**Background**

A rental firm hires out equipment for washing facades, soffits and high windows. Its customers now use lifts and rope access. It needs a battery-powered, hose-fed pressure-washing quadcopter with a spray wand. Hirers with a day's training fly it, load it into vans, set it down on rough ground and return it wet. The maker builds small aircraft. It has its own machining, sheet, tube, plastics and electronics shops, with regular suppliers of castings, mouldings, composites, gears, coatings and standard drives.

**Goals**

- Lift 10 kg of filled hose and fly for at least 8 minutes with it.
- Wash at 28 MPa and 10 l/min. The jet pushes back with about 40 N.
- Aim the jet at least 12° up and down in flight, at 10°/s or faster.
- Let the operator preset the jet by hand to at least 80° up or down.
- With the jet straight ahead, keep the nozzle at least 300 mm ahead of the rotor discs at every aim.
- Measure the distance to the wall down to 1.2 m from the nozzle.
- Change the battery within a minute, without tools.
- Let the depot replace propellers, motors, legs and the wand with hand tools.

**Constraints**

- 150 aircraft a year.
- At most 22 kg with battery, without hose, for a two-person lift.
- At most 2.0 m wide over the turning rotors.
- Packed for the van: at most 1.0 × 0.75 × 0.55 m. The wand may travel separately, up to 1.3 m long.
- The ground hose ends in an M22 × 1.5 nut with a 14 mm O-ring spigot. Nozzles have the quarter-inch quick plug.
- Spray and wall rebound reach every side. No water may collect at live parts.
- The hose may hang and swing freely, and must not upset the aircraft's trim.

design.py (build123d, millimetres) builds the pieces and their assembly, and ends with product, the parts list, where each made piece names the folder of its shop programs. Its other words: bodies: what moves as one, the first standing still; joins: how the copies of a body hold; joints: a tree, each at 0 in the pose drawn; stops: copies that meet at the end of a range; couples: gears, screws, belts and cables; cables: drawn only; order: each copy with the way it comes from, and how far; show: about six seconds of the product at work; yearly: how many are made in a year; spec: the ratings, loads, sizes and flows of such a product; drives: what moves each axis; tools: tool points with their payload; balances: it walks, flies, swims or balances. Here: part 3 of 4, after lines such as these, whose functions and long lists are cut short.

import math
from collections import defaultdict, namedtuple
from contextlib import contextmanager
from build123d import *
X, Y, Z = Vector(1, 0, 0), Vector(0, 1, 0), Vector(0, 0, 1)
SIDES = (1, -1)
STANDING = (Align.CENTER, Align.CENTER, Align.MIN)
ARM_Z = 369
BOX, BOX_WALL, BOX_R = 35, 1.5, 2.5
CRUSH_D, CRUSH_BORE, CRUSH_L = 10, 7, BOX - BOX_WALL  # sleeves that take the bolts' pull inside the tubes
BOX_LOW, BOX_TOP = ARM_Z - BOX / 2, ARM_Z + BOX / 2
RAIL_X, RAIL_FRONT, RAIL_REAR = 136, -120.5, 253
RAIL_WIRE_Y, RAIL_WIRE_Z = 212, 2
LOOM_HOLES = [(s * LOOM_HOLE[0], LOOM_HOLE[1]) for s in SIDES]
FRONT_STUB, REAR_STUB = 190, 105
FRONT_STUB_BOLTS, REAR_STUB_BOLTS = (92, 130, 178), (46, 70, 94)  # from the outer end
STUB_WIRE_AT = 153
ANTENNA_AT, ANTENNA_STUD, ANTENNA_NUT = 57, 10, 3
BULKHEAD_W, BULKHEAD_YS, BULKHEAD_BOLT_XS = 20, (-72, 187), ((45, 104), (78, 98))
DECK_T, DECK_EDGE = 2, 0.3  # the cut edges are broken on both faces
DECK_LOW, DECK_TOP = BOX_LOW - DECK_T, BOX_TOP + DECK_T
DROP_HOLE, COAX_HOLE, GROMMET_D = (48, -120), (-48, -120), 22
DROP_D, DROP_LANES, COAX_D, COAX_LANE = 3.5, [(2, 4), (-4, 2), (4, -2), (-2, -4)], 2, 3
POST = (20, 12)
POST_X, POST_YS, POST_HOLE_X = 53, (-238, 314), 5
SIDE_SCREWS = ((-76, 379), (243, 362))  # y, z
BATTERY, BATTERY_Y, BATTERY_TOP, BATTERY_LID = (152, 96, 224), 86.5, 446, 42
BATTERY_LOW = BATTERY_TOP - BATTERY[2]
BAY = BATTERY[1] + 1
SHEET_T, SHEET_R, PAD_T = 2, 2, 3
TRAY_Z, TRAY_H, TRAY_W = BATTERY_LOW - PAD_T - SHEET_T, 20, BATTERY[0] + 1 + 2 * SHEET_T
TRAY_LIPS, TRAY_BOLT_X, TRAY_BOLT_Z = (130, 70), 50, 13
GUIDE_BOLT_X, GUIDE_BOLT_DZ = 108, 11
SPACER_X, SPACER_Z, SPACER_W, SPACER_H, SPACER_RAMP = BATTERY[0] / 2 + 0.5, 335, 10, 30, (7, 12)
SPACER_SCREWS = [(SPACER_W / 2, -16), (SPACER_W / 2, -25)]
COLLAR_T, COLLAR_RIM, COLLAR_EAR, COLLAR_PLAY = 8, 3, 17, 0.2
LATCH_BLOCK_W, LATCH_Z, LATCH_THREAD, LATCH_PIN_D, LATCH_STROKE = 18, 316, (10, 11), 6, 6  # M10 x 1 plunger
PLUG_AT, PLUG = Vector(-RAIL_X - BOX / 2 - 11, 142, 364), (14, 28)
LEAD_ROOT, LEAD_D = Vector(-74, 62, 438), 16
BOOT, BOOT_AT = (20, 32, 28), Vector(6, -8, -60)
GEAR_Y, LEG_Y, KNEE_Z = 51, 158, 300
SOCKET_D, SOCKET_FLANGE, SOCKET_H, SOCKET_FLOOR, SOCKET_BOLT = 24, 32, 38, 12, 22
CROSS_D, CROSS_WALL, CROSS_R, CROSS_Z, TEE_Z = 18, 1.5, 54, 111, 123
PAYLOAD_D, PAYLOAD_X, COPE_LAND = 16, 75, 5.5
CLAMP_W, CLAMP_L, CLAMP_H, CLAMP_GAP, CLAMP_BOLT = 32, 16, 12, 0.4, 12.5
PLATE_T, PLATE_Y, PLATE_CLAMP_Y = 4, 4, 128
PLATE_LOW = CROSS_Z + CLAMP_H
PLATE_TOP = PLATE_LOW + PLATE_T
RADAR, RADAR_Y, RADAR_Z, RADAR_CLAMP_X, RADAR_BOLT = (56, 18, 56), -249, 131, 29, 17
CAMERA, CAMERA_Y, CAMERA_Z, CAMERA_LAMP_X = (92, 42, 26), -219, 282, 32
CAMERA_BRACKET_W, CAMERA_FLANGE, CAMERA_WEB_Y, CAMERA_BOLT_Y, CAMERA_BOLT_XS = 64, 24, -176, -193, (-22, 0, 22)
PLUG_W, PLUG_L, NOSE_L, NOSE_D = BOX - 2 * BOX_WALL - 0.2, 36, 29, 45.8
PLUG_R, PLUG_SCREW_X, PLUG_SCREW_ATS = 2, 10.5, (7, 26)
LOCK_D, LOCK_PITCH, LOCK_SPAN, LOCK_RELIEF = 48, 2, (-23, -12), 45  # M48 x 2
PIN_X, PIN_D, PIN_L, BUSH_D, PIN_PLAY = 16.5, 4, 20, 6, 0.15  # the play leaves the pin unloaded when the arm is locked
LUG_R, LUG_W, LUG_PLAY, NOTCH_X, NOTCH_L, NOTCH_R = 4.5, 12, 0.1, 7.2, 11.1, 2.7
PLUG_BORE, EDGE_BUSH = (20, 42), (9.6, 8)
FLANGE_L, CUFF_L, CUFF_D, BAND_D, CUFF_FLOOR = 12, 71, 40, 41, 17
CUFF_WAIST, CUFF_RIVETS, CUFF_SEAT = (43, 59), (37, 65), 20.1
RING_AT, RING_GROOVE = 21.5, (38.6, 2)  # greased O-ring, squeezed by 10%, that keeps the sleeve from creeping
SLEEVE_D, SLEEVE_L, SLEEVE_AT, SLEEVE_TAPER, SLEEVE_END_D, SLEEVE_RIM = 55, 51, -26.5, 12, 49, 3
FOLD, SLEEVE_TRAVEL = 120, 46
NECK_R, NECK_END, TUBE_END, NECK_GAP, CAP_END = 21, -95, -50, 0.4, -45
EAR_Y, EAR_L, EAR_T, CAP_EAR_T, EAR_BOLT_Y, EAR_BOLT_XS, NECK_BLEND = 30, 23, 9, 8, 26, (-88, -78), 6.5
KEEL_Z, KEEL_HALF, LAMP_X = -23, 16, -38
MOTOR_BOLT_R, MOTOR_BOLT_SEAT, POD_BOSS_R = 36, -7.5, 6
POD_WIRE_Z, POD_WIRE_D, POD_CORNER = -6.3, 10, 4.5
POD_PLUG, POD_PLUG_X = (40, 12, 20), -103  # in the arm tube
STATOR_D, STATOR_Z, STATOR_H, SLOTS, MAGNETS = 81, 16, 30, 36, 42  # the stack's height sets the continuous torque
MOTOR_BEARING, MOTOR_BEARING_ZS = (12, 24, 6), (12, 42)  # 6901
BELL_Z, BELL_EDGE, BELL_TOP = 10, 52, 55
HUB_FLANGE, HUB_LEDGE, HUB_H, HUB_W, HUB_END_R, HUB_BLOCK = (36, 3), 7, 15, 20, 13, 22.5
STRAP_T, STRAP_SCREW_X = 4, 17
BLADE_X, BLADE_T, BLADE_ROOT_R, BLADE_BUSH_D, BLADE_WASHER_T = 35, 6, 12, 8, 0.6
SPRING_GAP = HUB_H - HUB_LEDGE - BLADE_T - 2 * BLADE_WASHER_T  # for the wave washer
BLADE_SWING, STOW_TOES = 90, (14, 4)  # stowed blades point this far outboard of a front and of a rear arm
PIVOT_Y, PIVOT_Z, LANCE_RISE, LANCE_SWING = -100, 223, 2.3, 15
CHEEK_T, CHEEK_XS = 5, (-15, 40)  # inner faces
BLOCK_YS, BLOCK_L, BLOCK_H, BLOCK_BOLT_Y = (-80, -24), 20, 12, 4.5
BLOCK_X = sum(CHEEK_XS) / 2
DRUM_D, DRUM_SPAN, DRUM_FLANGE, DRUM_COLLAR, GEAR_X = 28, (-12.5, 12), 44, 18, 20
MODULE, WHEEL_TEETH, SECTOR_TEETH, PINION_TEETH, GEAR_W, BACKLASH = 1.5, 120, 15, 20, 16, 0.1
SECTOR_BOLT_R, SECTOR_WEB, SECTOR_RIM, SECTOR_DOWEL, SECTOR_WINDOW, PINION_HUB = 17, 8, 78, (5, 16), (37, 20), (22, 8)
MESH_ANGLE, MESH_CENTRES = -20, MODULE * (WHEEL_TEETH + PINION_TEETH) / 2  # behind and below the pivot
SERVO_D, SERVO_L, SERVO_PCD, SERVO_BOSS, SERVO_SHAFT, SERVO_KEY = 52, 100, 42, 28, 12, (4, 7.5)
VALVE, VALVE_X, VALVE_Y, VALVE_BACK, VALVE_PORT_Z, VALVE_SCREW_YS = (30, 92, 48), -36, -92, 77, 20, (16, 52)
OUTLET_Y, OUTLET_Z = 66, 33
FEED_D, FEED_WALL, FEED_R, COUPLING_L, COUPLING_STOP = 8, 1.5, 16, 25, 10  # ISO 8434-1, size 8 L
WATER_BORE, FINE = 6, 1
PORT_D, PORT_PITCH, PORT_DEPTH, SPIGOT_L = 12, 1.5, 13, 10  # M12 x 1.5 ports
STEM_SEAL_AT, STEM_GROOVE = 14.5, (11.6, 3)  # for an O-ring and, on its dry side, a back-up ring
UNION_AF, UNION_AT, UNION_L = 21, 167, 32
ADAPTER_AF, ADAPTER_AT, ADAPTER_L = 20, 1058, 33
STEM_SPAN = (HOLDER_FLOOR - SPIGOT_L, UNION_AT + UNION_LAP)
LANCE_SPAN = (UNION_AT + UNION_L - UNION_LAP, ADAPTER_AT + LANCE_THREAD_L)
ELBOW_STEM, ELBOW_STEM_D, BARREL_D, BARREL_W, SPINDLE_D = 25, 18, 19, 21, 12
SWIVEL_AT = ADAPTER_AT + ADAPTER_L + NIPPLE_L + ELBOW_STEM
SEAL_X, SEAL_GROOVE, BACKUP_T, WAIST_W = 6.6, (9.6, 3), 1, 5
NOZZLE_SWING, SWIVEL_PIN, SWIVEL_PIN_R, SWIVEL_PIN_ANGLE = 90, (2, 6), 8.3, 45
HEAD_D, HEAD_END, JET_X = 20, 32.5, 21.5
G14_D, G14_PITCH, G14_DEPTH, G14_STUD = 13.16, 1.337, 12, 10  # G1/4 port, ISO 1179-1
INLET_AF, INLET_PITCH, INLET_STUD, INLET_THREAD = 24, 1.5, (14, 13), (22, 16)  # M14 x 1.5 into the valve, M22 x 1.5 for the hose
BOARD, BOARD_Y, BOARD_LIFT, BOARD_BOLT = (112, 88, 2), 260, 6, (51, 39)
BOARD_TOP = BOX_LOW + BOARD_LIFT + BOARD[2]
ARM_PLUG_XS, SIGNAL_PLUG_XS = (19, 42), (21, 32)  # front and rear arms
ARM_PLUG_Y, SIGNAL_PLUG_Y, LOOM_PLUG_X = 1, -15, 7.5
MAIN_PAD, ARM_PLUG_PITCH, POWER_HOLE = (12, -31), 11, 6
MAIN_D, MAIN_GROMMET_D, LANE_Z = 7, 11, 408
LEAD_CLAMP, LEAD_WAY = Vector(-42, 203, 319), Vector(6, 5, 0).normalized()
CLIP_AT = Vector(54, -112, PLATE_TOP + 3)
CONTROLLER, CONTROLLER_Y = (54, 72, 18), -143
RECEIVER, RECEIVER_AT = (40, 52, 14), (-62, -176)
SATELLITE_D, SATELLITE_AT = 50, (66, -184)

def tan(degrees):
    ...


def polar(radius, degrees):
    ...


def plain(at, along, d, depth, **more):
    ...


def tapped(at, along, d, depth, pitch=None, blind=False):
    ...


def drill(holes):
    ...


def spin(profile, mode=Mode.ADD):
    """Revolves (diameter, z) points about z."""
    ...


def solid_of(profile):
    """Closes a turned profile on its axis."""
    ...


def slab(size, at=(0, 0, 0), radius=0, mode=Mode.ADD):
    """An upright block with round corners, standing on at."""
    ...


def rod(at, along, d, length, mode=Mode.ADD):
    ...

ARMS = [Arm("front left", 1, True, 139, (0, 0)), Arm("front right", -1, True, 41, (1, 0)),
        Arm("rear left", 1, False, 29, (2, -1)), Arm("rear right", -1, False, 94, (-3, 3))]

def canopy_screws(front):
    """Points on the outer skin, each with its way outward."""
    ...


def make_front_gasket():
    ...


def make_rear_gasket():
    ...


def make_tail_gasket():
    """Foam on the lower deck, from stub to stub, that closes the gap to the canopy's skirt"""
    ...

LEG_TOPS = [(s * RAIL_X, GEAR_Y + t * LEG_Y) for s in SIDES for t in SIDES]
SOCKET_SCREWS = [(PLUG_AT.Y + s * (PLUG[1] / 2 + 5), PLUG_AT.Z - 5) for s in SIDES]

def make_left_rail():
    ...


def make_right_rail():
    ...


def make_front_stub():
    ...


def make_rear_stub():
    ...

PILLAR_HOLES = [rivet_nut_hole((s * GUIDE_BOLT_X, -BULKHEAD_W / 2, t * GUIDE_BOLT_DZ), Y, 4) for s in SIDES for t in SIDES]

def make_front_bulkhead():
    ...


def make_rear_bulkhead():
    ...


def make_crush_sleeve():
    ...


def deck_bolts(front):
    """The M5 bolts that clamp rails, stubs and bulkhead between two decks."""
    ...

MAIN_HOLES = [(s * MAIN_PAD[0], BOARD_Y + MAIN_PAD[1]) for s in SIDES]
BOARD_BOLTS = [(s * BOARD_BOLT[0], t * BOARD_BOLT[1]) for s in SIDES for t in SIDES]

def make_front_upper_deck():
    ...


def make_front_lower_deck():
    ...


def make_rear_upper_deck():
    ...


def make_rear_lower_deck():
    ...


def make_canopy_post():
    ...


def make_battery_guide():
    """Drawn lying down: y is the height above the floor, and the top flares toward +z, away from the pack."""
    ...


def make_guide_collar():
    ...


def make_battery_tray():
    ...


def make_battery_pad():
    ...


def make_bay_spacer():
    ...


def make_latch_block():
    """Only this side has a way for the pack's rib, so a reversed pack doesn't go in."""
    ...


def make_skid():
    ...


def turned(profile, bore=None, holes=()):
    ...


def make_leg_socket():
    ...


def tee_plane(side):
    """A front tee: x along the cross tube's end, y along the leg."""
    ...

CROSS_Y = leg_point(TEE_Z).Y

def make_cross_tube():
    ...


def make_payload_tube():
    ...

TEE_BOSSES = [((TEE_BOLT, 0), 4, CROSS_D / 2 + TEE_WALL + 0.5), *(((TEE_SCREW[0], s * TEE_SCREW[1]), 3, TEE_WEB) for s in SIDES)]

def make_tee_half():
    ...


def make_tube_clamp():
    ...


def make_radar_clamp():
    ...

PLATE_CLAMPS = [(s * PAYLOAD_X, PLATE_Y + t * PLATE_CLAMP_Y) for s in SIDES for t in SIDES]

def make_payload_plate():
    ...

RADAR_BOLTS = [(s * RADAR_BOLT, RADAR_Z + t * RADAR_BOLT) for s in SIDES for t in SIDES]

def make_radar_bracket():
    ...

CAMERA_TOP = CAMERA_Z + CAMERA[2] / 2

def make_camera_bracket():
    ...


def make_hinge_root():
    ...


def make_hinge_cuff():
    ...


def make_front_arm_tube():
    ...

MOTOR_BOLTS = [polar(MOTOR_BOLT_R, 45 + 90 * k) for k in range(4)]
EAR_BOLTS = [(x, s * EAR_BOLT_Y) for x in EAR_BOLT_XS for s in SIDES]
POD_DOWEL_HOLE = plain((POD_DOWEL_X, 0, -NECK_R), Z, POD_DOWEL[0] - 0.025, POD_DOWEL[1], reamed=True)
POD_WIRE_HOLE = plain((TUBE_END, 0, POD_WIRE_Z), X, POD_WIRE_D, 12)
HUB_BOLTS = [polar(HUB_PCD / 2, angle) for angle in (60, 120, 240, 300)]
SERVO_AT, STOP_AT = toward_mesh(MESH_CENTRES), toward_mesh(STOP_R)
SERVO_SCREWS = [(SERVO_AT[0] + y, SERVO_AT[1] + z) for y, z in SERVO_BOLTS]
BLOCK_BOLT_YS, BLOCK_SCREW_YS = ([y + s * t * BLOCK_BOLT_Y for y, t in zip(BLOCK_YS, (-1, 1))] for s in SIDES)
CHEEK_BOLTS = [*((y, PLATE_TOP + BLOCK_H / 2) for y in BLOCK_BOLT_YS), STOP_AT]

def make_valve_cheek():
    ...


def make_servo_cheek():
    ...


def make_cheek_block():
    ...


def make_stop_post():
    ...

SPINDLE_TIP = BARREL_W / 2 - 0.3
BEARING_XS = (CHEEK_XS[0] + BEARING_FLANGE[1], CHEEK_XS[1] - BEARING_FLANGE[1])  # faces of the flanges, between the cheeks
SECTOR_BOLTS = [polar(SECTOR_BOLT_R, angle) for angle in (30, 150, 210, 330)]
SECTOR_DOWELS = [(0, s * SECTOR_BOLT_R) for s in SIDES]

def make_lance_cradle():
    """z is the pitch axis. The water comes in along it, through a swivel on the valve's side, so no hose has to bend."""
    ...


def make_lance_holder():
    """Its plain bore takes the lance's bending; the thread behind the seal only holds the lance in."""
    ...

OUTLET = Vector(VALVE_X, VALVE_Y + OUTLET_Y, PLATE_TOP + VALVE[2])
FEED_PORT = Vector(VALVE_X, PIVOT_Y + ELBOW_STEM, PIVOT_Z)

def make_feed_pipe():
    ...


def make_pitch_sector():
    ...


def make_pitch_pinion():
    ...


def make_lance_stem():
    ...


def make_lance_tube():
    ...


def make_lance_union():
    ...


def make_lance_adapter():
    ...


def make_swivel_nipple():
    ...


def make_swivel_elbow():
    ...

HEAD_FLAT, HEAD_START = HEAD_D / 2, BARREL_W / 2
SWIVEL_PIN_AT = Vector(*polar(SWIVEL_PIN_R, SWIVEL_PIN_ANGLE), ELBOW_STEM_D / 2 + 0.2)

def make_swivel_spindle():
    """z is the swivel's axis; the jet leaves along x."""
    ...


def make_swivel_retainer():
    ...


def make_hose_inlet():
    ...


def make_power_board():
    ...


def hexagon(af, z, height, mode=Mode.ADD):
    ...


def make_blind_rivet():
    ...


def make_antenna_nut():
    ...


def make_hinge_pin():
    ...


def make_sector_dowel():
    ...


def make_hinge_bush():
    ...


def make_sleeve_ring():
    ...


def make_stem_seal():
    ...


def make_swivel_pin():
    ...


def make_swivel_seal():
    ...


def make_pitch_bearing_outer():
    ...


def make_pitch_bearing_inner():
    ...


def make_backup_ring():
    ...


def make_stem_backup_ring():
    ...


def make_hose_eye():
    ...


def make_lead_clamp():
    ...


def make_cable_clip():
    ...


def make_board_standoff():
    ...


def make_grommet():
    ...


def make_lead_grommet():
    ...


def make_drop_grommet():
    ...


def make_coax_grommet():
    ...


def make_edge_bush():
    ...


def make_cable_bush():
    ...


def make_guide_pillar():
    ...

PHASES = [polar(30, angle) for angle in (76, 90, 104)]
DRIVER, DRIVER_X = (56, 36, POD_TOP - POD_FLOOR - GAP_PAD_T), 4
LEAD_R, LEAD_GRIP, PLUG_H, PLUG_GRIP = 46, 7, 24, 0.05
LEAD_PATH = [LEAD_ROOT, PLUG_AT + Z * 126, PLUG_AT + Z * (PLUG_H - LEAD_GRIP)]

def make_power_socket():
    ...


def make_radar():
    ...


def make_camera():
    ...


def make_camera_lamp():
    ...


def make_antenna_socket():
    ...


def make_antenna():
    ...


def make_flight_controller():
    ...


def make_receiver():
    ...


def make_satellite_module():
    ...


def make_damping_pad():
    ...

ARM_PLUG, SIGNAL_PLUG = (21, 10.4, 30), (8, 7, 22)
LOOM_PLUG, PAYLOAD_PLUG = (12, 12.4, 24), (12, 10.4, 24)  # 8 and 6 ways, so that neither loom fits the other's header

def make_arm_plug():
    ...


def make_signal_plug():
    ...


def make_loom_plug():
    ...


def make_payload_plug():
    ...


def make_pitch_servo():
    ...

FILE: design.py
def make_servo_shaft():
    reach = CHEEK_XS[1] + CHEEK_T - GEAR_X + PINION_HUB[1]
    width, top = SERVO_KEY
    with BuildPart() as shaft:
        rod((0, 0, 8), -Z, SERVO_SHAFT - 0.02, reach + 8)
        slab((top, width - 0.02, 22), (top / 2, 0, 1 - reach))
    return shaft.part


VALVE_HOLES = [tapped((0, VALVE_BACK, VALVE_PORT_Z), -Y, INLET_STUD[0], INLET_STUD[1] + 2.5, INLET_PITCH),
               tapped((0, OUTLET_Y, VALVE[2]), -Z, PORT_D, PORT_DEPTH, PORT_PITCH), *(tapped((0, y, 0), Z, 5, 10) for y in VALVE_SCREW_YS)]
VALVE_WAYS = [plain((0, VALVE_BACK, VALVE_PORT_Z), -Y, WATER_BORE - 0.2, VALVE_BACK),
              plain((0, 0, VALVE_PORT_Z - 3.5), Z, WATER_BORE, OUTLET_Z - VALVE_PORT_Z + 7),
              plain((0, 0, OUTLET_Z), Y, WATER_BORE - 0.2, OUTLET_Y), plain((0, OUTLET_Y, OUTLET_Z - 3.5), Z, WATER_BORE, 7)]
VALVE_PLUG_D, VALVE_PLUG_Z, ACTUATOR_H, VALVE_SEAMS = 16, 13, 19, (16, 35, 54)


def make_valve_body():
    w, d, h = VALVE
    with BuildPart() as body:
        slab(VALVE, (0, VALVE_BACK - d / 2, 0), 1.5)
        for y in VALVE_SEAMS:
            slab((3, 2, h), (-w / 2, y, 0), mode=Mode.SUBTRACT)
            slab((w, 2, 1), (0, y, h - 1), mode=Mode.SUBTRACT)
        with Locations((0, VALVE_SEAMS[1], h)), GridLocations(18, 19, 2, 2):
            Cylinder(2.8, 1.5, align=STANDING)  # cover screws
        rod((-5, VALVE_BACK - d, OUTLET_Z), -Y, 9, 2.5)  # blanking plug
        rod((0, 0, VALVE_PLUG_Z), Z, VALVE_PLUG_D + 0.06, h, Mode.SUBTRACT)
        drill([*VALVE_HOLES, *VALVE_WAYS])
    return body.part


def make_valve_plug():
    return turned([(VALVE_PLUG_D, VALVE_PLUG_Z + 0.03), (VALVE_PLUG_D, VALVE[2] - 0.03), (6, VALVE[2] - 0.03), (6, VALVE[2] + 8)],
                  holes=VALVE_WAYS)

def make_valve_actuator():
    return turned([(28, 0), (28, 4), (24, 5), (24, ACTUATOR_H)], [(6.06, 0), (6.06, 8.1)])


def make_actuator_cap():
    return turned([(22, 0), (22, 6), (17, 10)])


def make_pipe_coupling():
    with BuildPart() as fitting:
        spin(solid_of([(PORT_D, -SPIGOT_L), (PORT_D, 0), (14, 0), (14, COUPLING_L)]))
        hexagon(17, 0, 6)
        hexagon(17, COUPLING_STOP, COUPLING_L - COUPLING_STOP - 2)
        rod((0, 0, -SPIGOT_L), Z, WATER_BORE, SPIGOT_L + COUPLING_STOP, Mode.SUBTRACT)
        rod((0, 0, COUPLING_STOP), Z, FEED_D, COUPLING_L, Mode.SUBTRACT)
    return fitting.part


COUPLER_L, JET_L = 25, 13


def make_quick_coupler():
    with BuildPart() as coupler:
        spin(solid_of([(G14_D, -G14_STUD), (G14_D, 0), (18, 0), (18, 7), (22, 7.5), (22, 11), (21, 11.5), (21, 13), (22, 13.5),
                       (22, COUPLER_L - 1), (20, COUPLER_L)]))
        hexagon(19, 0, 6)
        spin(solid_of([(WATER_BORE, -G14_STUD), (WATER_BORE, 9), (11.8, 9), (11.8, COUPLER_L)]), Mode.SUBTRACT)
    return coupler.part


def make_jet_nozzle():
    """Quarter-inch quick plug; the 1.0 mm orifice passes 10 l/min at 28 MPa."""
    return turned([(11.8, 9 - COUPLER_L), (11.8, 2), (16, 2), (17, 6), (23, 10), (23, JET_L - 1), (21, JET_L)],
                  [(5, 9 - COUPLER_L), (5, JET_L - 5), (1, JET_L - 3), (1, JET_L - 1.5), (9, JET_L - 1.5), (10, JET_L)])


# ---------------------------------------------------------------- where every copy sits, in the order of assembly
# Every screw and stud without a locknut goes in with medium threadlocker.
PLACES, BODIES, JOINS, ORDER = defaultdict(list), defaultdict(list), [], []
JOINTS, STOPS, DRIVES = [], [], []


def facing(at, way):
    return Location(Plane(Vector(at), z_dir=way))


def way_of(place, local=Z):
    return (place * Pos(local)).position - place.position


def point_of(place, x=0, y=0, z=0):
    return (place * Pos(x, y, z)).position


def coming(way, travel):
    return {"path": way} if isinstance(way, list) else {"from": way, "travel": travel}


def fit(name, places, way=Z, travel=60, body="frame", together=False):
    """Puts copies of a piece in, coming from way; together: in one step with the copies before."""
    names = []
    for place in places if isinstance(places, list) else [places]:
        PLACES[name].append(place)
        names.append(f"{name}-{len(PLACES[name])}")
    BODIES[body] += names
    if together:
        ORDER[-1]["put"] += names
    else:
        ORDER.append({"put": list(names), **coming(way, travel)})
    return names if isinstance(places, list) else names[0]


def screws(kind, d, length, seats, way, body="frame", travel=0, path=None):
    """Screws whose heads sit at seats and face way."""
    return fit(f"{kind} screw M{d}x{length}", [facing(at, way) for at in seats], path or way, travel or length + 2, body)


def bolts(d, length, seats, way, grip, path=None):
    screws("Button", d, length, seats, way, path=path)
    fit(f"Locknut M{d}", [facing(Vector(at) - way * grip, -way) for at in seats], -way, length - grip + 1)


@contextmanager
def aside(name, way, travel=None):
    """What is fitted within is built on the bench first, and goes in as one."""
    start = len(ORDER)
    yield
    ORDER[start:] = [{"group": name, "steps": ORDER[start:]}, {"put": [f"@{name}"], **coming(way, travel)}]


def join(kind, first, *others):
    JOINS.extend([first, other, kind] for other in others)


def hinge(name, on, at, axis, **more):
    JOINTS.append({"name": name, "type": "hinge", "on": on, "moves": name, "at": at, "axis": axis, **more})


GUIDE_YS = (BATTERY_Y - BAY / 2, BATTERY_Y + BAY / 2)  # inner faces
PILLAR_SEATS = [hole.at + Vector(0, BULKHEAD_YS[1], ARM_Z) for hole in PILLAR_HOLES]


def fit_rivet_nuts(tube, d, seats, way):
    join("crimp", tube, *fit(f"Rivet nut M{d}", [facing(at, way) for at in seats], way, 12))


COLLAR_Y = GUIDE_YS[0] - SHEET_T - COLLAR_T / 2


def fit_guide(s):
    """The front (-1) or rear (1) guide takes its collars or its bulkhead on the bench, where a driver reaches their screws."""
    y = GUIDE_YS[s > 0]
    with aside("rear guide" if s > 0 else "front guide", Y * s, 30):
        if s > 0:
            fit_rivet_nuts(fit("Rear bulkhead", Pos(0, BULKHEAD_YS[1], ARM_Z)), 4, PILLAR_SEATS, -Y)
            fit("Guide pillar", [facing(at, -Y) for at in PILLAR_SEATS], -Y, 17)
        else:
            fit("Guide collar", [Location(Plane((t * RAIL_X, COLLAR_Y, ARM_Z), X * t, Y * t)) for t in SIDES])
        fit("Battery guide", Location((0, y, 0), 90 + 90 * s) * Location(Plane.XZ), Y * -s)
        screws("Button", 4, 10, [(t * GUIDE_BOLT_X, y, ARM_Z + u * GUIDE_BOLT_DZ) for t in SIDES for u in SIDES], Y * -s)
    bolts(4, 10, [(t * TRAY_BOLT_X, y + s * SHEET_T, TRAY_Z + SHEET_T - TRAY_BOLT_Z) for t in SIDES], Y * s, 2 * SHEET_T)


def fit_battery_bay():
    tray = fit("Battery tray", Pos(0, BATTERY_Y, TRAY_Z))
    join("glue", fit("Battery pad", Pos(0, BATTERY_Y, TRAY_Z + SHEET_T)), tray)
    for s in (-1, 1):
        fit_guide(s)
    for name, s in zip(("Latch block", "Bay spacer"), SIDES):
        fit(name, Location((s * SPACER_X, BATTERY_Y, SPACER_Z), 90 - 90 * s), X * s)
    for y, s in zip(GUIDE_YS, (-1, 1)):
        screws("Button", 4, 16, [(t * (SPACER_X + x), y + s * SHEET_T, SPACER_Z + z) for x, z in SPACER_SCREWS for t in SIDES], Y * s)


def fit_camera():
    with aside("camera", -Z, 40):
        fit("Camera", Location())
        fit("Camera lamp", [facing((s * CAMERA_LAMP_X, CAMERA_Y + 1.5, CAMERA_Z), -Y) for s in SIDES], together=True)
        fit("Camera bracket", Location())
        screws("Button", 3, 8, [(x, CAMERA_BOLT_Y, CAMERA_TOP + SHEET_T) for x in CAMERA_BOLT_XS], Z)
    bolts(3, 10, [(x, CAMERA_BOLT_Y, BOX_LOW) for x in CAMERA_BOLT_XS[::2]], Z, DECK_T + SHEET_T)


def fit_frame():
    rails = [fit(name, Pos(s * RAIL_X, 0, ARM_Z), -Y, 260) for name, s in zip(("Left rail", "Right rail"), SIDES)]
    for s in SIDES:
        screws("Set", 4, 16, [(s * (RAIL_X - BOX / 2 - 16), COLLAR_Y, ARM_Z)], X * -s)
    fit("Front lower deck", Pos(0, 0, DECK_LOW), -Z)
    fit_camera()
    for tube, s in zip(rails, SIDES):
        fit_rivet_nuts(tube, 4, [(s * (RAIL_X + BOX / 2), *spot) for spot in SIDE_SCREWS], X * s)
        join("snap", fit("Grommet", facing((s * (RAIL_X - BOX / 2), RAIL_WIRE_Y, ARM_Z + RAIL_WIRE_Z), X * s), X * -s, 10), tube)
    fit_rivet_nuts(rails[1], 3, [(-RAIL_X - BOX / 2, *spot) for spot in SOCKET_SCREWS], -X)
    with aside("power hub", -Z, 60):
        rear_deck = fit("Rear lower deck", Pos(0, 0, DECK_LOW))
        join("press", rear_deck, *fit("Board standoff", [Pos(x, BOARD_Y + y, DECK_LOW) for x, y in BOARD_BOLTS], -Z))
        join("snap", rear_deck, *fit("Lead grommet", [Pos(*spot, DECK_LOW) for spot in MAIN_HOLES], -Z))
        join("glue", fit("Tail gasket", Location()), rear_deck)
        fit("Lead clamp", Pos(LEAD_CLAMP), -Z)
        screws("Button", 4, 10, [(LEAD_CLAMP.X, LEAD_CLAMP.Y, BOX_LOW)], Z)
        with aside("board", Z, 30):
            board = fit("Power board", Pos(0, BOARD_Y, BOARD_TOP - BOARD[2]))
            # Only the sockets are soldered; each is drawn in one with the plug that sits in it
            for name, xs, y in (("Arm plug", ARM_PLUG_XS, ARM_PLUG_Y), ("Signal plug", SIGNAL_PLUG_XS, SIGNAL_PLUG_Y)):
                join("solder", board, *fit(name, [Pos(s * x, BOARD_Y + y, BOARD_TOP) for x in xs for s in SIDES]))
            for name, s in zip(("Loom plug", "Payload plug"), SIDES):
                join("solder", board, fit(name, Pos(s * LOOM_PLUG_X, BOARD_Y + SIGNAL_PLUG_Y, BOARD_TOP)))
        screws("Button", 3, 8, [(x, BOARD_Y + y, BOARD_TOP) for x, y in BOARD_BOLTS], Z)
    for arm in ARMS[:2]:
        aft = way_of(arm.stub, Y * arm.side)
        with aside(f"{arm.name} stub", [aft * -8, Z * 130]):
            tube = fit("Front stub", arm.stub)
            join("snap", fit("Grommet", facing(point_of(arm.stub, -STUB_WIRE_AT) + aft * (BOX / 2), -aft), aft, 10), tube)
            foot = arm.stub * Pos(-ANTENNA_AT, 0, -BOX / 2)
            fit("Antenna socket", foot * Pos(0, 0, BOX_WALL), [Z * (ANTENNA_STUD + 2), way_of(arm.stub, X) * 70])
            for name in ("Antenna nut", "Antenna"):
                fit(name, foot * Pos(0, 0, -ANTENNA_NUT), -Z, 10)
    fit("Rear stub", [arm.stub for arm in ARMS[2:]])
    fit("Front bulkhead", Pos(0, BULKHEAD_YS[0], ARM_Z))
    fit("Crush sleeve", [Pos(*spot, BOX_TOP - CRUSH_L) for spot in deck_bolts(True) + deck_bolts(False) + LEG_TOPS])
    fit("Canopy post", [Location((s * POST_X, y, ARM_Z), 90 - 90 * s) for y in POST_YS for s in SIDES])
    top_deck = fit("Front upper deck", Pos(0, 0, BOX_TOP))
    rear_top = fit("Rear upper deck", Pos(0, 0, BOX_TOP))
    bolts(5, 50, [(*spot, DECK_TOP) for front in (True, False) for spot in deck_bolts(front)], Z, DECK_TOP - DECK_LOW)
    for z, way in ((DECK_TOP, Z), (DECK_LOW, -Z)):
        screws("Button", 4, 10, [(s * (POST_X + POST_HOLE_X), y, z) for y in POST_YS for s in SIDES], way)
    for name, spot in (("Drop grommet", DROP_HOLE), ("Coax grommet", COAX_HOLE)):
        join("snap", fit(name, Pos(*spot, BOX_TOP), Z, 10), top_deck)
    join("glue", top_deck, *fit("Edge bush", [Pos(*spot, BOX_TOP - 2.5) for spot in LOOM_HOLES], Z, 10))
    for name, spot in (("Flight controller", (0, CONTROLLER_Y)), ("Receiver", RECEIVER_AT), ("Satellite module", SATELLITE_AT)):
        join("glue", fit("Damping pad", Pos(*spot, DECK_TOP)), top_deck, fit(name, Pos(*spot, DECK_TOP + PAD_T)))
    join("glue", fit("Front gasket", Location()), top_deck)
    join("glue", fit("Rear gasket", Location()), rear_top)
    fit("Power socket", Pos(PLUG_AT), -X)
    screws("Button", 3, 10, [(-RAIL_X - BOX / 2 - 2, *spot) for spot in SOCKET_SCREWS], -X)


def fit_clamps(name, places):
    fit(name, places, Z, 15)
    fit(name, [place * Rot(180, 0, 0) for place in places], -Z, 15)


def fit_landing_gear():
    fit("Leg socket", [Pos(*spot, DECK_LOW) * Rot(180, 0, 0) for spot in LEG_TOPS], -Z)
    screws("Button", 6, 50, [(*spot, DECK_TOP) for spot in LEG_TOPS], Z)
    ends = [Location((0, GEAR_Y, 0), angle) for angle in (0, 180)]
    fit("Skid", ends, -Z)
    for s in SIDES:
        bolts(4, 30, [(x + s * SOCKET_D / 2, y, DECK_LOW - SOCKET_BOLT) for x, y in LEG_TOPS if x * s > 0], X * s, SOCKET_D)
    with aside("payload frame", -Z, 20):
        first = fit("Cross tube", ends[0])
        tubes = fit("Payload tube", [Location(Plane((s * PAYLOAD_X, GEAR_Y, CROSS_Z), Y, X)) for s in SIDES], Y)
        for cross in (first, fit("Cross tube", ends[1], Y)):
            join("weld", cross, *tubes)  # TIG
    for end in ends:
        for side in SIDES:
            tee = end * Location(tee_plane(side))
            for place in (tee, tee * Rot(180, 0, 0)):
                fit("Tee half", place, way_of(place), 20)
            for spot, d, top in TEE_BOSSES:
                bolts(d, 30 if d == 4 else 12, [point_of(tee, *spot, top)], way_of(tee), 2 * top)
    fit_clamps("Tube clamp", [Pos(*spot, CROSS_Z) for spot in PLATE_CLAMPS])


def fit_radar():
    fit_clamps("Radar clamp", [Location((s * RADAR_CLAMP_X, GEAR_Y - CROSS_Y, CROSS_Z), 90) for s in SIDES])
    with aside("radar", -Z, 70):
        fit("Radar bracket", Location())
        fit("Radar", Location(), -Y)
        screws("Button", 3, 8, [(x, RADAR_Y + SHEET_T, z) for x, z in RADAR_BOLTS], Y)
    bolts(3, 35, [(s * RADAR_CLAMP_X, GEAR_Y - CROSS_Y + t * CLAMP_BOLT, PLATE_LOW) for s in SIDES for t in SIDES], Z,
          2 * CLAMP_H + SHEET_T, [Z * 80, Y * -150])


PIVOT = Vector(0, PIVOT_Y, PIVOT_Z)
LANCE = Pos(PIVOT) * Rot(90 - LANCE_RISE, 0, 0)
CRADLE = Pos(PIVOT) * Location(Plane.YZ) * Rot(0, 0, -LANCE_RISE)
SERVO = Pos(CHEEK_XS[1] + CHEEK_T, *SERVO_AT) * Location(Plane.YZ)
VALVE_AT = Vector(VALVE_X, VALVE_Y, PLATE_TOP)
INLET = facing(VALVE_AT + Vector(0, VALVE_BACK, VALVE_PORT_Z), -Y)
SPINDLE = LANCE * Location(Plane((0, 0, SWIVEL_AT), Z, X))
COUPLER = LANCE * Pos(JET_X, 0, SWIVEL_AT + HEAD_FLAT)
GEAR_RATIO = WHEEL_TEETH / PINION_TEETH


def fit_pitch_bearing(plate, x, outward):
    place = facing(PIVOT + X * x, outward)
    join("press", fit("Pitch bearing outer", place, -outward, 12), plate)
    join("press", fit("Pitch bearing inner", place, body="lance pitch", together=True), "Lance cradle-1")


def fit_swivel_seals(middle, body):
    for s in SIDES:
        fit("Swivel seal", middle * Pos(0, 0, s * (SEAL_X - BACKUP_T / 2)), -X, 30, body)
    for s in SIDES:
        fit("Backup ring", middle * facing(Z * (s * (SEAL_X + SEAL_GROOVE[1] / 2)), Z * -s), -X, 30, body)


def fit_retainer(name, middle, body):
    fit(name, middle * Pos(0, 0, -SPINDLE_TIP) * Rot(180, 0, 0), -X, 12, body)


def fit_lance_mount():
    in_mesh = Rot(0, 0, MESH_ANGLE + 180 / PINION_TEETH + LANCE_RISE * GEAR_RATIO)
    pinion, feed = Pos(GEAR_X, *SERVO_AT) * Location(Plane.YZ) * in_mesh, CRADLE * Pos(0, 0, VALVE_X)
    with aside("lance mount", [Z * 3, X * -15, Y * -450]):
        fit("Payload plate", Pos(0, 0, PLATE_LOW))
        fit("Cheek block", [Location((BLOCK_X, y, PLATE_TOP + BLOCK_H / 2), angle) for y, angle in zip(BLOCK_YS, (180, 0))])
        screws("Button", 5, 12, [(BLOCK_X, y, PLATE_LOW) for y in BLOCK_SCREW_YS], -Z)
        with aside("pitch drive", X, 60):
            fit_pitch_bearing(fit("Servo cheek", Location(Plane.YZ.offset(CHEEK_XS[1]))), BEARING_XS[1], X)
            servo = fit("Pitch servo", SERVO, X), fit("Servo shaft", SERVO * in_mesh, body="pitch pinion", together=True)
            screws("Button", 4, 10, [(CHEEK_XS[1], *spot) for spot in SERVO_SCREWS], -X)
            fit("Pitch pinion", pinion, -X, body="pitch pinion")
            screws("Set", 4, 5, [point_of(pinion, 0, SERVO_SHAFT / 2 + 4.99, -PINION_HUB[1] / 2)], way_of(pinion, Y), "pitch pinion")
        with aside("cradle", -X, 70):
            cradle = fit("Lance cradle", CRADLE, body="lance pitch")
            join("solder", cradle, fit("Lance holder", LANCE, way_of(LANCE), 40, "lance pitch"))  # silver-brazed
            join("press", cradle, *fit("Sector dowel", [CRADLE * Pos(*spot, DRUM_SPAN[1]) for spot in SECTOR_DOWELS], X, body="lance pitch"))
            fit("Pitch sector", CRADLE * Location((0, 0, GEAR_X), MESH_ANGLE), X, body="lance pitch")
            screws("Cap", 3, 16, [point_of(CRADLE, *spot, GEAR_X + SECTOR_WEB) for spot in SECTOR_BOLTS], X, "lance pitch", 26)
        fit("Stop post", facing((CHEEK_XS[0], *STOP_AT), X), -X)
        with aside("valve cheek", -X, 40):
            fit_pitch_bearing(fit("Valve cheek", Location(Plane.YZ.offset(CHEEK_XS[0] - CHEEK_T))), BEARING_XS[0], -X)
        screws("Cap", 4, 65, [(CHEEK_XS[1] + CHEEK_T, *spot) for spot in CHEEK_BOLTS], X)
        fit_swivel_seals(feed, "lance pitch")
        with aside("feed swivel", -X, 30):
            fit("Feed elbow", Pos(PIVOT + X * VALVE_X) * Rot(90, 0, 0))
            upper = fit("Pipe coupling", facing(FEED_PORT, Y), Y, 12)
        fit_retainer("Feed retainer", feed, "lance pitch")
        with aside("valve", [Y * 17, X * -60]):
            fit("Valve body", Pos(VALVE_AT))
            valve = (fit("Valve actuator", Pos(VALVE_AT + Z * VALVE[2]), together=True),
                     fit("Valve plug", Pos(VALVE_AT), body="water valve", together=True))
            fit("Actuator cap", Pos(VALVE_AT + Z * (VALVE[2] + ACTUATOR_H)), together=True)
            fit("Hose inlet", INLET, Y, 20)
            lower = fit("Pipe coupling", Pos(OUTLET), Z, 12)
            join("crimp", fit("Feed pipe", Location(), Z, 20), lower, upper)  # cutting rings
        screws("Button", 5, 12, [(VALVE_X, VALVE_Y + y, PLATE_LOW) for y in VALVE_SCREW_YS], -Z)
    join("glue", fit("Cable clip", Pos(CLIP_AT), Z, 10), "Payload plate-1")
    eye = fit("Hose eye", Pos(0, 0, PLATE_LOW), -Z, 20)
    fit("Locknut M6", Pos(0, 0, PLATE_TOP), [Z * 12, Y * 20, X * 300])
    for side in SIDES:
        bolts(3, 35, [(x + s * CLAMP_BOLT, y, PLATE_TOP) for x, y in PLATE_CLAMPS if x * side > 0 for s in SIDES], Z,
              2 * CLAMP_H + PLATE_T, [Z * 37, X * (200 * side)])
    # The post stops the lance at 15.5 degrees, 5 mm clear of camera and radar.
    # Near the ground the controller levels it: at 10 degrees down it would touch
    swing = [-LANCE_SWING - LANCE_RISE, LANCE_SWING - LANCE_RISE]
    hinge("lance pitch", "frame", PIVOT, -X, range=swing)
    hinge("pitch pinion", "frame", SERVO.position, -X)
    hinge("water valve", "frame", VALVE_AT + Z * VALVE_PORT_Z, Z, range=[0, 90])
    # The servo's 13 N m, and 15 at its current limit, times 120 / 20, less 10%
    DRIVES.append({"joint": "lance pitch", "by": servo, "rated": 70, "peak": 81, "speed": 12})
    DRIVES.append({"joint": "water valve", "by": valve, "rated": 2, "peak": 3, "speed": 90})
    return eye


def fit_lance():
    """The lance unscrews from its holder as one, by the union's hexagon, and seats on a shoulder, always at the same angle.
    The other threads on the water's way are sealed with anaerobic adhesive, which sets with the swivel's axis held level."""
    ahead = way_of(LANCE)

    def in_line(stations):
        return [fit(name, LANCE * Pos(0, 0, at), ahead, 40, "lance pitch") for name, at in stations.items()]

    with aside("lance", ahead, 60):
        stem, union, tube = in_line({"Lance stem": STEM_SPAN[0], "Lance union": UNION_AT, "Lance tube": LANCE_SPAN[0]})
        # Screwed home cold to 15 N m; high-strength anaerobic retaining compound, with activator, seals and locks threads and collars
        join("glue", union, stem, tube)
        gland = LANCE * Pos(0, 0, STEM_SPAN[0] + STEM_SEAL_AT)
        fit("Stem backup ring", gland * Pos(0, 0, STEM_GROOVE[1] / 2 - BACKUP_T), -ahead, 20, "lance pitch")
        fit("Stem seal", gland * Pos(0, 0, -BACKUP_T / 2), -ahead, 20, "lance pitch")
    head = in_line({"Lance adapter": ADAPTER_AT, "Swivel nipple": ADAPTER_AT + ADAPTER_L, "Swivel elbow": SWIVEL_AT})
    for pair in zip([tube, *head], head):
        join("glue", *pair)
    with aside("spindle", X, 40):
        spindle = fit("Swivel spindle", SPINDLE, body="nozzle swivel")
        pin = fit("Swivel pin", SPINDLE * Pos(SWIVEL_PIN_AT), -X, 30, "nozzle swivel")
        join("press", pin, spindle)
        fit_swivel_seals(SPINDLE, "nozzle swivel")
    spring = fit("Wave washer", SPINDLE * facing(Z * (-BARREL_W / 2), -Z), -X, 12, "nozzle swivel")
    fit_retainer("Swivel retainer", SPINDLE, "nozzle swivel")
    fit("Quick coupler", COUPLER, ahead, 12, "nozzle swivel")
    fit("Jet nozzle", COUPLER * Pos(0, 0, COUPLER_L), body="nozzle swivel", together=True)
    hinge("nozzle swivel", "lance pitch", SPINDLE.position, -X, range=[-NOZZLE_SWING, NOZZLE_SWING], holds_by=[spring, head[-1]])
    STOPS.extend({"joint": "nozzle swivel", "at": s * NOZZLE_SWING, "between": [pin, head[-1]]} for s in SIDES)


def stowed(arm):
    """The hub across the arm and both blades laid back along it."""
    across = (arm.heading + 90 + arm.fold * STOW_TOES[not arm.front] - arm.hub_angle) * -arm.fold % 360
    return {f"{arm.name} rotor": across, **{f"{arm.name} blade {k + 1}": s * 90 - angle
                                            for k, (s, angle) in enumerate(zip(SIDES, arm.blade_angles))}}


THREAD_TRAVEL = LOCK_SPAN[1] - SLEEVE_AT
BLADES_STOWED = {joint: angle for arm in ARMS for joint, angle in stowed(arm).items()}


def fit_arm(arm):
    fold, lock = f"{arm.name} fold", f"{arm.name} lock"
    out, across = way_of(arm.hinge), way_of(arm.hinge, X)
    pin = point_of(arm.hinge, PIN_X)
    with aside(f"{arm.name} hinge", out, 50):
        root = fit("Hinge root", arm.hinge)
        join("glue", fit("Edge bush", arm.hinge * Pos(0, 0, -EDGE_BUSH[1] - 0.1), out, 20), root)
        with aside(f"{arm.name} cuff", out, 20):
            cuff = fit("Hinge cuff", arm.hinge, body=fold)
            join("press", fit("Hinge bush", Pos(pin - Z * (LUG_W / 2)), Z, 30, fold), cuff)  # then reamed to the pin's play
            join("glue", fit("Edge bush", arm.hinge * Pos(0, 0, 0.1), -out, 20, fold), cuff)
            fit("Sleeve ring", arm.hinge * Pos(0, 0, RING_AT), out, CUFF_L, fold)
        join("press", fit("Hinge pin", Pos(pin - Z * (PIN_L / 2)), way_of(arm.hinge, Y), 40), root)
    for way in (Z, -Z):
        screws("Button", 3, 8, [point_of(arm.stub, -at, s * PLUG_SCREW_X) + way * (BOX / 2) for at in PLUG_SCREW_ATS for s in SIDES], way,
               travel=40)
    join("glue", fit("Front arm tube" if arm.front else "Rear arm tube", arm.hinge, out, CUFF_L, fold), cuff)
    for s in SIDES:
        fit("Blind rivet", [facing(point_of(arm.hinge, s * CUFF_SEAT, 0, z), across * s) for z in CUFF_RIVETS], across * s, 10, fold)
    sleeve = fit("Lock sleeve", arm.hinge, out, arm.reach, lock)
    hinge(fold, "frame", pin, Z * arm.fold, range=[0, FOLD], after={**BLADES_STOWED, f"{lock}.slide": SLEEVE_TRAVEL},
          holds_by=[sleeve, root])
    # The sleeve is a union nut: it leaves the root's thread after seven turns, is pushed back along the cuff and folds with the arm
    JOINTS.append({"name": lock, "type": "turn-slide", "on": fold, "moves": lock, "at": arm.hinge.position, "axis": out,
                   "range": [0, arm.sleeve_run]})
    STOPS.append({"joint": f"{lock}.slide", "at": 0, "between": [sleeve, cuff]})
    STOPS.extend({"joint": fold, "at": angle, "between": [cuff, root]} for angle in (0, FOLD))


def fit_propulsion(arm):
    fold, rotor = f"{arm.name} fold", f"{arm.name} rotor"
    tube = f"{'Front' if arm.front else 'Rear'} arm tube-{1 + (arm.side < 0)}"
    # Motor, controller and pod come off as one at this plug. Its contacts pass every bore singly, then snap into their keyed shell
    fit("Pod plug", arm.motor * Pos(POD_PLUG_X, 0, 0), way_of(arm.motor, X), 80, fold)
    with aside(f"{arm.name} drive", [Z * -4, way_of(arm.motor, X) * 60]):
        pod = fit("Motor pod", arm.motor, body=fold)
        join("press", fit("Pod dowel", arm.motor * Pos(POD_DOWEL_HOLE.at), -Z, 10, fold), pod)
        join("glue", fit("Cable bush", arm.motor * facing(POD_WIRE_HOLE.at, X), way_of(arm.motor, -X), 50, fold), pod)
        join("glue", fit("Gap pad", arm.motor, body=fold), pod)
        fit("Arm lamp", arm.motor * Pos(LAMP_X, 0, KEEL_Z), -Z, 12, fold)
        with aside(f"{arm.name} motor", Z, 30):
            motor = fit("Motor stator", arm.motor, body=fold), fit("Motor bell", arm.rotor, body=rotor, together=True)
            fit("Motor winding", arm.motor, body=fold, together=True)
            for name, body in (("Motor bearing outer", fold), ("Motor bearing inner", rotor)):
                fit(name, [arm.motor * Pos(0, 0, z) for z in MOTOR_BEARING_ZS], body=body, together=True)
            # Bonded under the motor and plugged to it on the bench; the pod's floor cools it through the pad
            join("glue", fit("Speed controller", arm.motor, -Z, 20, fold), motor[0])
        screws("Cap", 4, 20, [point_of(arm.motor, *spot, MOTOR_BOLT_SEAT) for spot in MOTOR_BOLTS], -Z, fold)
    join("clamp", tube, pod, fit("Pod cap", arm.motor, body=fold))
    STOPS.append({"joint": f"{arm.name} lock.slide", "at": arm.sleeve_run, "between": [*BODIES[f"{arm.name} lock"], pod]})
    screws("Cap", 3, 16, [point_of(arm.motor, *spot, CAP_EAR_T) for spot in EAR_BOLTS], Z, fold)
    hub = arm.rotor * Pos(0, 0, BELL_TOP)
    fit("Propeller hub", hub, body=rotor)
    screws("Cap", 3, 8, [point_of(hub, *spot, HUB_FLANGE[1]) for spot in HUB_BOLTS], Z, rotor)
    hinge(rotor, fold, point_of(arm.motor, z=STATOR_Z + STATOR_H / 2), Z * -arm.fold)
    # Hover with all the hose takes 78 N a rotor: 3070 rpm and 2.7 N m. At 4200 rpm and 5 N m a rotor lifts 147 N
    DRIVES.append({"joint": rotor, "by": motor, "rated": 4, "peak": 5, "speed": 6 * 4200})  # 0.08 N m an ampere, at 50 A and 63 A
    for k, angle in enumerate(arm.blade_angles):
        pivot, name = hub * Rot(0, 0, 180 * k) * Pos(BLADE_X, 0, HUB_LEDGE), f"{arm.name} blade {k + 1}"
        fit("Blade bush", pivot, body=rotor)
        fit("Wave washer", pivot, body=rotor)
        pivot *= Pos(0, 0, SPRING_GAP)
        fit("Blade washer", pivot, body=rotor)
        leaf = fit("Blade CW" if arm.fold > 0 else "Blade CCW", pivot * Pos(0, 0, BLADE_WASHER_T + BLADE_T / 2) * Rot(0, 0, angle),
                   body=name)
        washer = fit("Blade washer", pivot * Pos(0, 0, BLADE_WASHER_T + BLADE_T), body=rotor)
        hinge(name, rotor, pivot.position, Z, range=[-BLADE_SWING - angle, BLADE_SWING - angle], holds_by=[washer, leaf])
    fit("Hub strap", hub * Pos(0, 0, HUB_H), body=rotor)
    for x, d, length in ((STRAP_SCREW_X, 4, 16), (BLADE_X, 5, 20)):
        screws("Button", d, length, [point_of(hub, s * x, 0, HUB_H + STRAP_T) for s in SIDES], Z, rotor)


def fit_covers_and_battery():
    for front, name in ((True, "Front canopy"), (False, "Rear canopy")):
        seats = [f"Canopy post-{k + 2 * (not front)}" for k in (1, 2)] + ["Left rail-1", "Right rail-1"]
        for (at, out), seat in zip(canopy_screws(front), seats):
            face = RAIL_X + BOX / 2 if out.X else abs(POST_YS[not front]) + POST[1] / 2
            join("glue", fit("Canopy buffer", facing(at - out * (at.dot(out) - face), out), out, 10), seat)
        fit(name, Location(), Z, 120)
        for at, out in canopy_screws(front):
            fit("Sealing washer", facing(at, out), out, 10)
            screws("Button", 4, 16, [at + out * 0.85], out)
    fit("Battery", Pos(0, BATTERY_Y, BATTERY_LOW), Z, 240)
    fit("Battery lead", Location(), together=True)
    join("press", fit("Battery plug", Pos(PLUG_AT), together=True), "Power socket-1")
    latch = facing((SPACER_X + LATCH_BLOCK_W, BATTERY_Y, LATCH_Z), X)
    pair = [fit("Battery latch", latch, X, 20), fit("Latch plunger", latch, body="battery latch", together=True)]
    JOINTS.append({"name": "battery latch", "type": "slide", "on": "frame", "moves": "battery latch", "at": latch.position, "axis": X,
                   "range": [0, LATCH_STROKE]})
    STOPS.append({"joint": "battery latch", "at": 0, "between": pair})


fit_battery_bay()
fit_frame()
fit_landing_gear()
HOSE_ANCHOR = fit_lance_mount()
fit_radar()
fit_lance()
for each in ARMS:
    fit_arm(each)
for each in ARMS:
    fit_propulsion(each)
fit_covers_and_battery()

# ---------------------------------------------------------------- cables
CABLES = []

def cable(d, colour, corners, radius=None):
    """Straight runs between corners, joined by arcs. A corner is a point on the frame, or (body, point)."""
    bodies, points = zip(*(c if isinstance(c[0], str) else ("frame", Vector(c)) for c in map(tuple, corners)))
    runs = [(b - a).normalized() for a, b in zip(points, points[1:])]
    through = [[bodies[0], points[0], runs[0]]]
    for body, corner, into, out in zip(bodies[1:], points[1:], runs, runs[1:]):
        turn = into.get_angle(out)
        setback = max((radius or 3.3 * d) * tan(turn / 2), 1)
        crown = [[body, corner + (out - into).normalized() * (setback * tan(turn / 4)), (into + out).normalized()]] if turn > 100 else []
        through += [[body, corner - into * setback, into], *crown, [body, corner + out * setback, out]]
    through.append([bodies[-1], points[-1], runs[-1]])
    CABLES.append({"d": d, "finish": f"{colour} rubber", "through": through})


def down_the_rail(side, across, up):
    """From above the board into a rail, through the hole in its inner wall."""
    return [Vector(side * (22 + up), 208 + across, LANE_Z + up), Vector(side * (22 + up), 208 + across, ARM_Z + up),
            Vector(side * (RAIL_X - 9 + across), RAIL_WIRE_Y + 1 + across, ARM_Z + up)]


def wire_arm(arm):
    fold, s = f"{arm.name} fold", arm.side
    plug = Vector(s * ARM_PLUG_XS[not arm.front], BOARD_Y, BOARD_TOP)
    leads = [(4, "red", plug + Vector(ARM_PLUG_PITCH / 2, ARM_PLUG_Y, ARM_PLUG[2]), -0.9, 2.1),
             (4, "black", plug + Vector(-ARM_PLUG_PITCH / 2, ARM_PLUG_Y, ARM_PLUG[2]), -0.9, -2.1),
             (2.5, "grey", Vector(s * SIGNAL_PLUG_XS[not arm.front], BOARD_Y + SIGNAL_PLUG_Y, BOARD_TOP + SIGNAL_PLUG[2]), 2.2, 0)]
    for d, colour, start, across, up in leads:
        along = lambda u, lane=0, lift=0: point_of(arm.split, u, s * (lane + across), up + lift)
        corners = [start, Vector(start.X, start.Y, LANE_Z + up)]
        if arm.front:
            entry = along(-NOSE_L - STUB_WIRE_AT + 7.5, 9)
            corners += [*down_the_rail(s, across, up), Vector(s * (RAIL_X - 9 + across), 120, ARM_Z + up), Vector(entry.X, 0, ARM_Z + up),
                        entry]
        else:
            entry = along(-NOSE_L - REAR_STUB - 26 + up, 9)
            corners += [Vector(entry.X, entry.Y, LANE_Z + up), entry]
        last_bolt = -NOSE_L - (FRONT_STUB_BOLTS if arm.front else REAR_STUB_BOLTS)[0]
        coil = [polar(15, math.degrees(math.atan2(up, across)) + 90 * k) for k in range(8)]  # pays out the 35 mm that folding takes
        slack = [point_of(arm.split, CUFF_L + 8 + 14 * k, s * v, w) for k, (v, w) in enumerate(coil)]
        corners += [along(last_bolt + 2, 9), along(-NOSE_L - PLUG_L, 5), along(-NOSE_L)]
        socket = arm.reach + POD_PLUG_X - POD_PLUG[0] / 2
        cable(d, colour, corners + [(fold, p) for p in (along(CUFF_FLOOR + 6), *slack, along(socket - 6), along(socket))])
        tail = socket + POD_PLUG[0]
        cable(d, colour, [(fold, p) for p in (along(tail), along(tail + 5), along(arm.reach + TUBE_END - 6, 0, POD_WIRE_Z),
                                              along(arm.reach + DRIVER_X - DRIVER[0] / 2, 0, POD_WIRE_Z))])
    on_pod = lambda *points: [(fold, point_of(arm.motor, *p)) for p in points]
    for x, y in PHASES:
        cable(3, "black", on_pod((x, DRIVER[1] / 2, -5), (x, y, -5), (x, y, STATOR_Z - 2.5)))
    for t, colour in zip(SIDES, ("red", "black")):
        cable(1, colour, on_pod((LAMP_X, 2 * t, KEEL_Z + 8), (LAMP_X, 2 * t, -9), (DRIVER_X - DRIVER[0] / 2, 12 * t, -9)))


def wire_frame():
    beside = (PLUG_AT - LEAD_ROOT).cross(Z).normalized()
    for s, colour in zip(SIDES, ("red", "black")):
        lane = (MAIN_D / 2 + 0.1) * s
        cable(MAIN_D, colour, [p + beside * lane for p in LEAD_PATH], LEAD_R)
        pad = Vector(s * MAIN_PAD[0], BOARD_Y + MAIN_PAD[1], BOARD_TOP - BOARD[2])
        start = Vector(PLUG_AT.X + BOOT_AT.X + BOOT[0] / 2, PLUG_AT.Y + BOOT_AT.Y, LEAD_CLAMP.Z - lane)
        cable(MAIN_D, colour, [start, start + X * 30, *(LEAD_CLAMP + LEAD_WAY * t - Z * lane for t in (-10, 9)), (pad.X, pad.Y, start.Z), pad])
    shelf, (w, d, _) = DECK_TOP + PAD_T, CONTROLLER
    port, over = shelf + 14.5, 6.5
    for s, hole in zip(SIDES, LOOM_HOLES):
        loom = (s * LOOM_PLUG_X, BOARD_Y + SIGNAL_PLUG_Y)
        cable(4.5, "grey", [(*loom, BOARD_TOP + LOOM_PLUG[2]), (*loom, LANE_Z + over), *down_the_rail(s, 0, over), (*hole, ARM_Z + over),
                            (*hole, port), (s * w / 4, hole[1], port), (s * w / 4, CONTROLLER_Y + d / 2, port)])
    cable(3, "grey", [(-w / 2, -165, shelf + 7), (RECEIVER_AT[0] + RECEIVER[0] / 2, -165, shelf + 7)])
    cable(3, "grey", [(w / 2, -144, shelf + 5), (SATELLITE_AT[0], -144, shelf + 5),
                      (SATELLITE_AT[0], SATELLITE_AT[1] + SATELLITE_D / 2, shelf + 5)])
    actuator, servo_x = PLATE_TOP + VALVE[2] + ACTUATOR_H / 2, SERVO.position.X + SERVO_L - 25
    tube_y = GEAR_Y - CROSS_Y
    over_the_tube = [(PAYLOAD_X, -160, PLATE_LOW), (PAYLOAD_X, tube_y, PLATE_LOW), (48, tube_y, PLATE_LOW + 2), (0, tube_y, PLATE_LOW + 2),
                     (0, RADAR_Y + 20, RADAR_Z)]
    ends = [[(servo_x, SERVO_AT[0], 260), (servo_x, SERVO_AT[0], SERVO_AT[1] + SERVO_D / 2 - 6)],
            [(VALVE_X - 26, VALVE_Y, 295), (VALVE_X - 26, VALVE_Y, actuator), (VALVE_X - 12, VALVE_Y, actuator)],
            [(CLIP_AT.X, -70, 270), (CLIP_AT.X, -70, CLIP_AT.Z), CLIP_AT - Y * 34, *over_the_tube, (0, RADAR_Y, RADAR_Z)],
            [(24, -152, CAMERA_Z), (24, CAMERA_Y + CAMERA[1], CAMERA_Z)]]
    for (dx, dy), end in zip(DROP_LANES, ends):
        x, y = DROP_HOLE[0] + dx, DROP_HOLE[1] + dy
        cable(DROP_D, "black", [(w / 2, y, port), (x, y, port), (x, y, 330), *end])
    for arm in ARMS[:2]:
        x, y = COAX_HOLE[0] + COAX_LANE * arm.side, COAX_HOLE[1]
        lane = [point_of(arm.stub, u, v * -arm.side, z) for u, v, z in ((-FRONT_STUB - 14, 9, 0), (-FRONT_STUB_BOLTS[0] + 8, 9, 0),
                                                                        (-ANTENNA_AT, 5, -3), (-ANTENNA_AT, 0, 5 - BOX / 2))]
        cable(COAX_D, "black", [(x, RECEIVER_AT[1] + RECEIVER[1] / 2, shelf + 9), (x, y, shelf + 9), (x, y, ARM_Z),
                           *([(0, -98, ARM_Z)] if arm.side > 0 else []), *lane])


for each in ARMS:
    wire_arm(each)
wire_frame()


def copies(name, piece):
    return [place * piece for place in PLACES[name]]


if __name__ == "__main__":
    assembly = Compound(children=[
        *copies("Front lower deck", make_front_lower_deck()),  # Front lower deck
        *copies("Left rail", make_left_rail()),  # Left rail
        *copies("Right rail", make_right_rail()),  # Right rail
        *copies("Guide collar", make_guide_collar()),  # Guide collar
        *copies("Grommet", make_grommet()),  # Grommet
        *copies("Lead grommet", make_lead_grommet()),  # Lead grommet
        *copies("Drop grommet", make_drop_grommet()),  # Drop grommet
        *copies("Coax grommet", make_coax_grommet()),  # Coax grommet
        *copies("Rear lower deck", make_rear_lower_deck()),  # Rear lower deck
        *copies("Board standoff", make_board_standoff()),  # Board standoff
        *copies("Lead clamp", make_lead_clamp()),  # Lead clamp
        *copies("Power board", make_power_board()),  # Power board
        *copies("Arm plug", make_arm_plug()),  # Arm plug
        *copies("Signal plug", make_signal_plug()),  # Signal plug
        *copies("Loom plug", make_loom_plug()),  # Loom plug
        *copies("Payload plug", make_payload_plug()),  # Payload plug
        *copies("Front stub", make_front_stub()),  # Front stub
        *copies("Antenna", make_antenna()),  # Antenna
        *copies("Antenna socket", make_antenna_socket()),  # Antenna socket
        *copies("Antenna nut", make_antenna_nut()),  # Antenna nut
        *copies("Rear stub", make_rear_stub()),  # Rear stub
        *copies("Front bulkhead", make_front_bulkhead()),  # Front bulkhead
        *copies("Rear bulkhead", make_rear_bulkhead()),  # Rear bulkhead
        *copies("Crush sleeve", make_crush_sleeve()),  # Crush sleeve
        *copies("Canopy post", make_canopy_post()),  # Canopy post
        *copies("Front upper deck", make_front_upper_deck()),  # Front upper deck
        *copies("Rear upper deck", make_rear_upper_deck()),  # Rear upper deck
        *copies("Cable bush", make_cable_bush()),  # Cable bush
        *copies("Edge bush", make_edge_bush()),  # Edge bush
        *copies("Damping pad", make_damping_pad()),  # Damping pad
        *copies("Flight controller", make_flight_controller()),  # Flight controller
        *copies("Receiver", make_receiver()),  # Receiver
        *copies("Satellite module", make_satellite_module()),  # Satellite module
        *copies("Front gasket", make_front_gasket()),  # Front gasket
        *copies("Rear gasket", make_rear_gasket()),  # Rear gasket
        *copies("Tail gasket", make_tail_gasket()),  # Tail gasket
        *copies("Power socket", make_power_socket()),  # Power socket
        *copies("Camera", make_camera()),  # Camera
        *copies("Camera lamp", make_camera_lamp()),  # Camera lamp
        *copies("Camera bracket", make_camera_bracket()),  # Camera bracket
        *copies("Guide pillar", make_guide_pillar()),  # Guide pillar
        *copies("Battery tray", make_battery_tray()),  # Battery tray
        *copies("Battery pad", make_battery_pad()),  # Battery pad
        *copies("Battery guide", make_battery_guide()),  # Battery guide
        *copies("Bay spacer", make_bay_spacer()),  # Bay spacer
        *copies("Latch block", make_latch_block()),  # Latch block
        *copies("Leg socket", make_leg_socket()),  # Leg socket
        *copies("Skid", make_skid()),  # Skid
        *copies("Cross tube", make_cross_tube()),  # Cross tube
        *copies("Payload tube", make_payload_tube()),  # Payload tube
        *copies("Tee half", make_tee_half()),  # Tee half
        *copies("Tube clamp", make_tube_clamp()),  # Tube clamp
        *copies("Radar clamp", make_radar_clamp()),  # Radar clamp
        *copies("Radar bracket", make_radar_bracket()),  # Radar bracket
        *copies("Radar", make_radar()),  # Radar
        *copies("Payload plate", make_payload_plate()),  # Payload plate
        *copies("Cheek block", make_cheek_block()),  # Cheek block
        *copies("Servo cheek", make_servo_cheek()),  # Servo cheek
        *copies("Pitch bearing outer", make_pitch_bearing_outer()),  # Pitch bearing outer
        *copies("Pitch bearing inner", make_pitch_bearing_inner()),  # Pitch bearing inner
        *copies("Pitch servo", make_pitch_servo()),  # Pitch servo
        *copies("Servo shaft", make_servo_shaft()),  # Servo shaft
        *copies("Pitch pinion", make_pitch_pinion()),  # Pitch pinion
        *copies("Lance cradle", make_lance_cradle()),  # Lance cradle
        *copies("Lance holder", make_lance_holder()),  # Lance holder
        *copies("Sector dowel", make_sector_dowel()),  # Sector dowel
        *copies("Pitch sector", make_pitch_sector()),  # Pitch sector
        *copies("Pipe coupling", make_pipe_coupling()),  # Pipe coupling
        *copies("Feed pipe", make_feed_pipe()),  # Feed pipe
        *copies("Feed elbow", make_swivel_elbow()),  # Feed elbow
        *copies("Feed retainer", make_swivel_retainer()),  # Feed retainer
        *copies("Stop post", make_stop_post()),  # Stop post
        *copies("Valve cheek", make_valve_cheek()),  # Valve cheek
        *copies("Valve body", make_valve_body()),  # Valve body
        *copies("Valve actuator", make_valve_actuator()),  # Valve actuator
        *copies("Valve plug", make_valve_plug()),  # Valve plug
        *copies("Actuator cap", make_actuator_cap()),  # Actuator cap
        *copies("Hose inlet", make_hose_inlet()),  # Hose inlet
        *copies("Cable clip", make_cable_clip()),  # Cable clip
        *copies("Hose eye", make_hose_eye()),  # Hose eye
        *copies("Lance stem", make_lance_stem()),  # Lance stem
        *copies("Stem backup ring", make_stem_backup_ring()),  # Stem backup ring
        *copies("Stem seal", make_stem_seal()),  # Stem seal
        *copies("Lance union", make_lance_union()),  # Lance union
        *copies("Lance tube", make_lance_tube()),  # Lance tube
        *copies("Lance adapter", make_lance_adapter()),  # Lance adapter
        *copies("Swivel nipple", make_swivel_nipple()),  # Swivel nipple
        *copies("Swivel elbow", make_swivel_elbow()),  # Swivel elbow
        *copies("Swivel spindle", make_swivel_spindle()),  # Swivel spindle
        *copies("Swivel pin", make_swivel_pin()),  # Swivel pin
        *copies("Swivel seal", make_swivel_seal()),  # Swivel seal
        *copies("Backup ring", make_backup_ring()),  # Backup ring
        *copies("Swivel retainer", make_swivel_retainer()),  # Swivel retainer
        *copies("Quick coupler", make_quick_coupler()),  # Quick coupler
        *copies("Jet nozzle", make_jet_nozzle()),  # Jet nozzle
        *copies("Hinge root", make_hinge_root()),  # Hinge root
        *copies("Sleeve ring", make_sleeve_ring()),  # Sleeve ring
        *copies("Hinge cuff", make_hinge_cuff()),  # Hinge cuff
        *copies("Hinge bush", make_hinge_bush()),  # Hinge bush
        *copies("Hinge pin", make_hinge_pin()),  # Hinge pin
        *copies("Front arm tube", make_front_arm_tube()),  # Front arm tube
        *copies("Blind rivet", make_blind_rivet()),  # Blind rivet
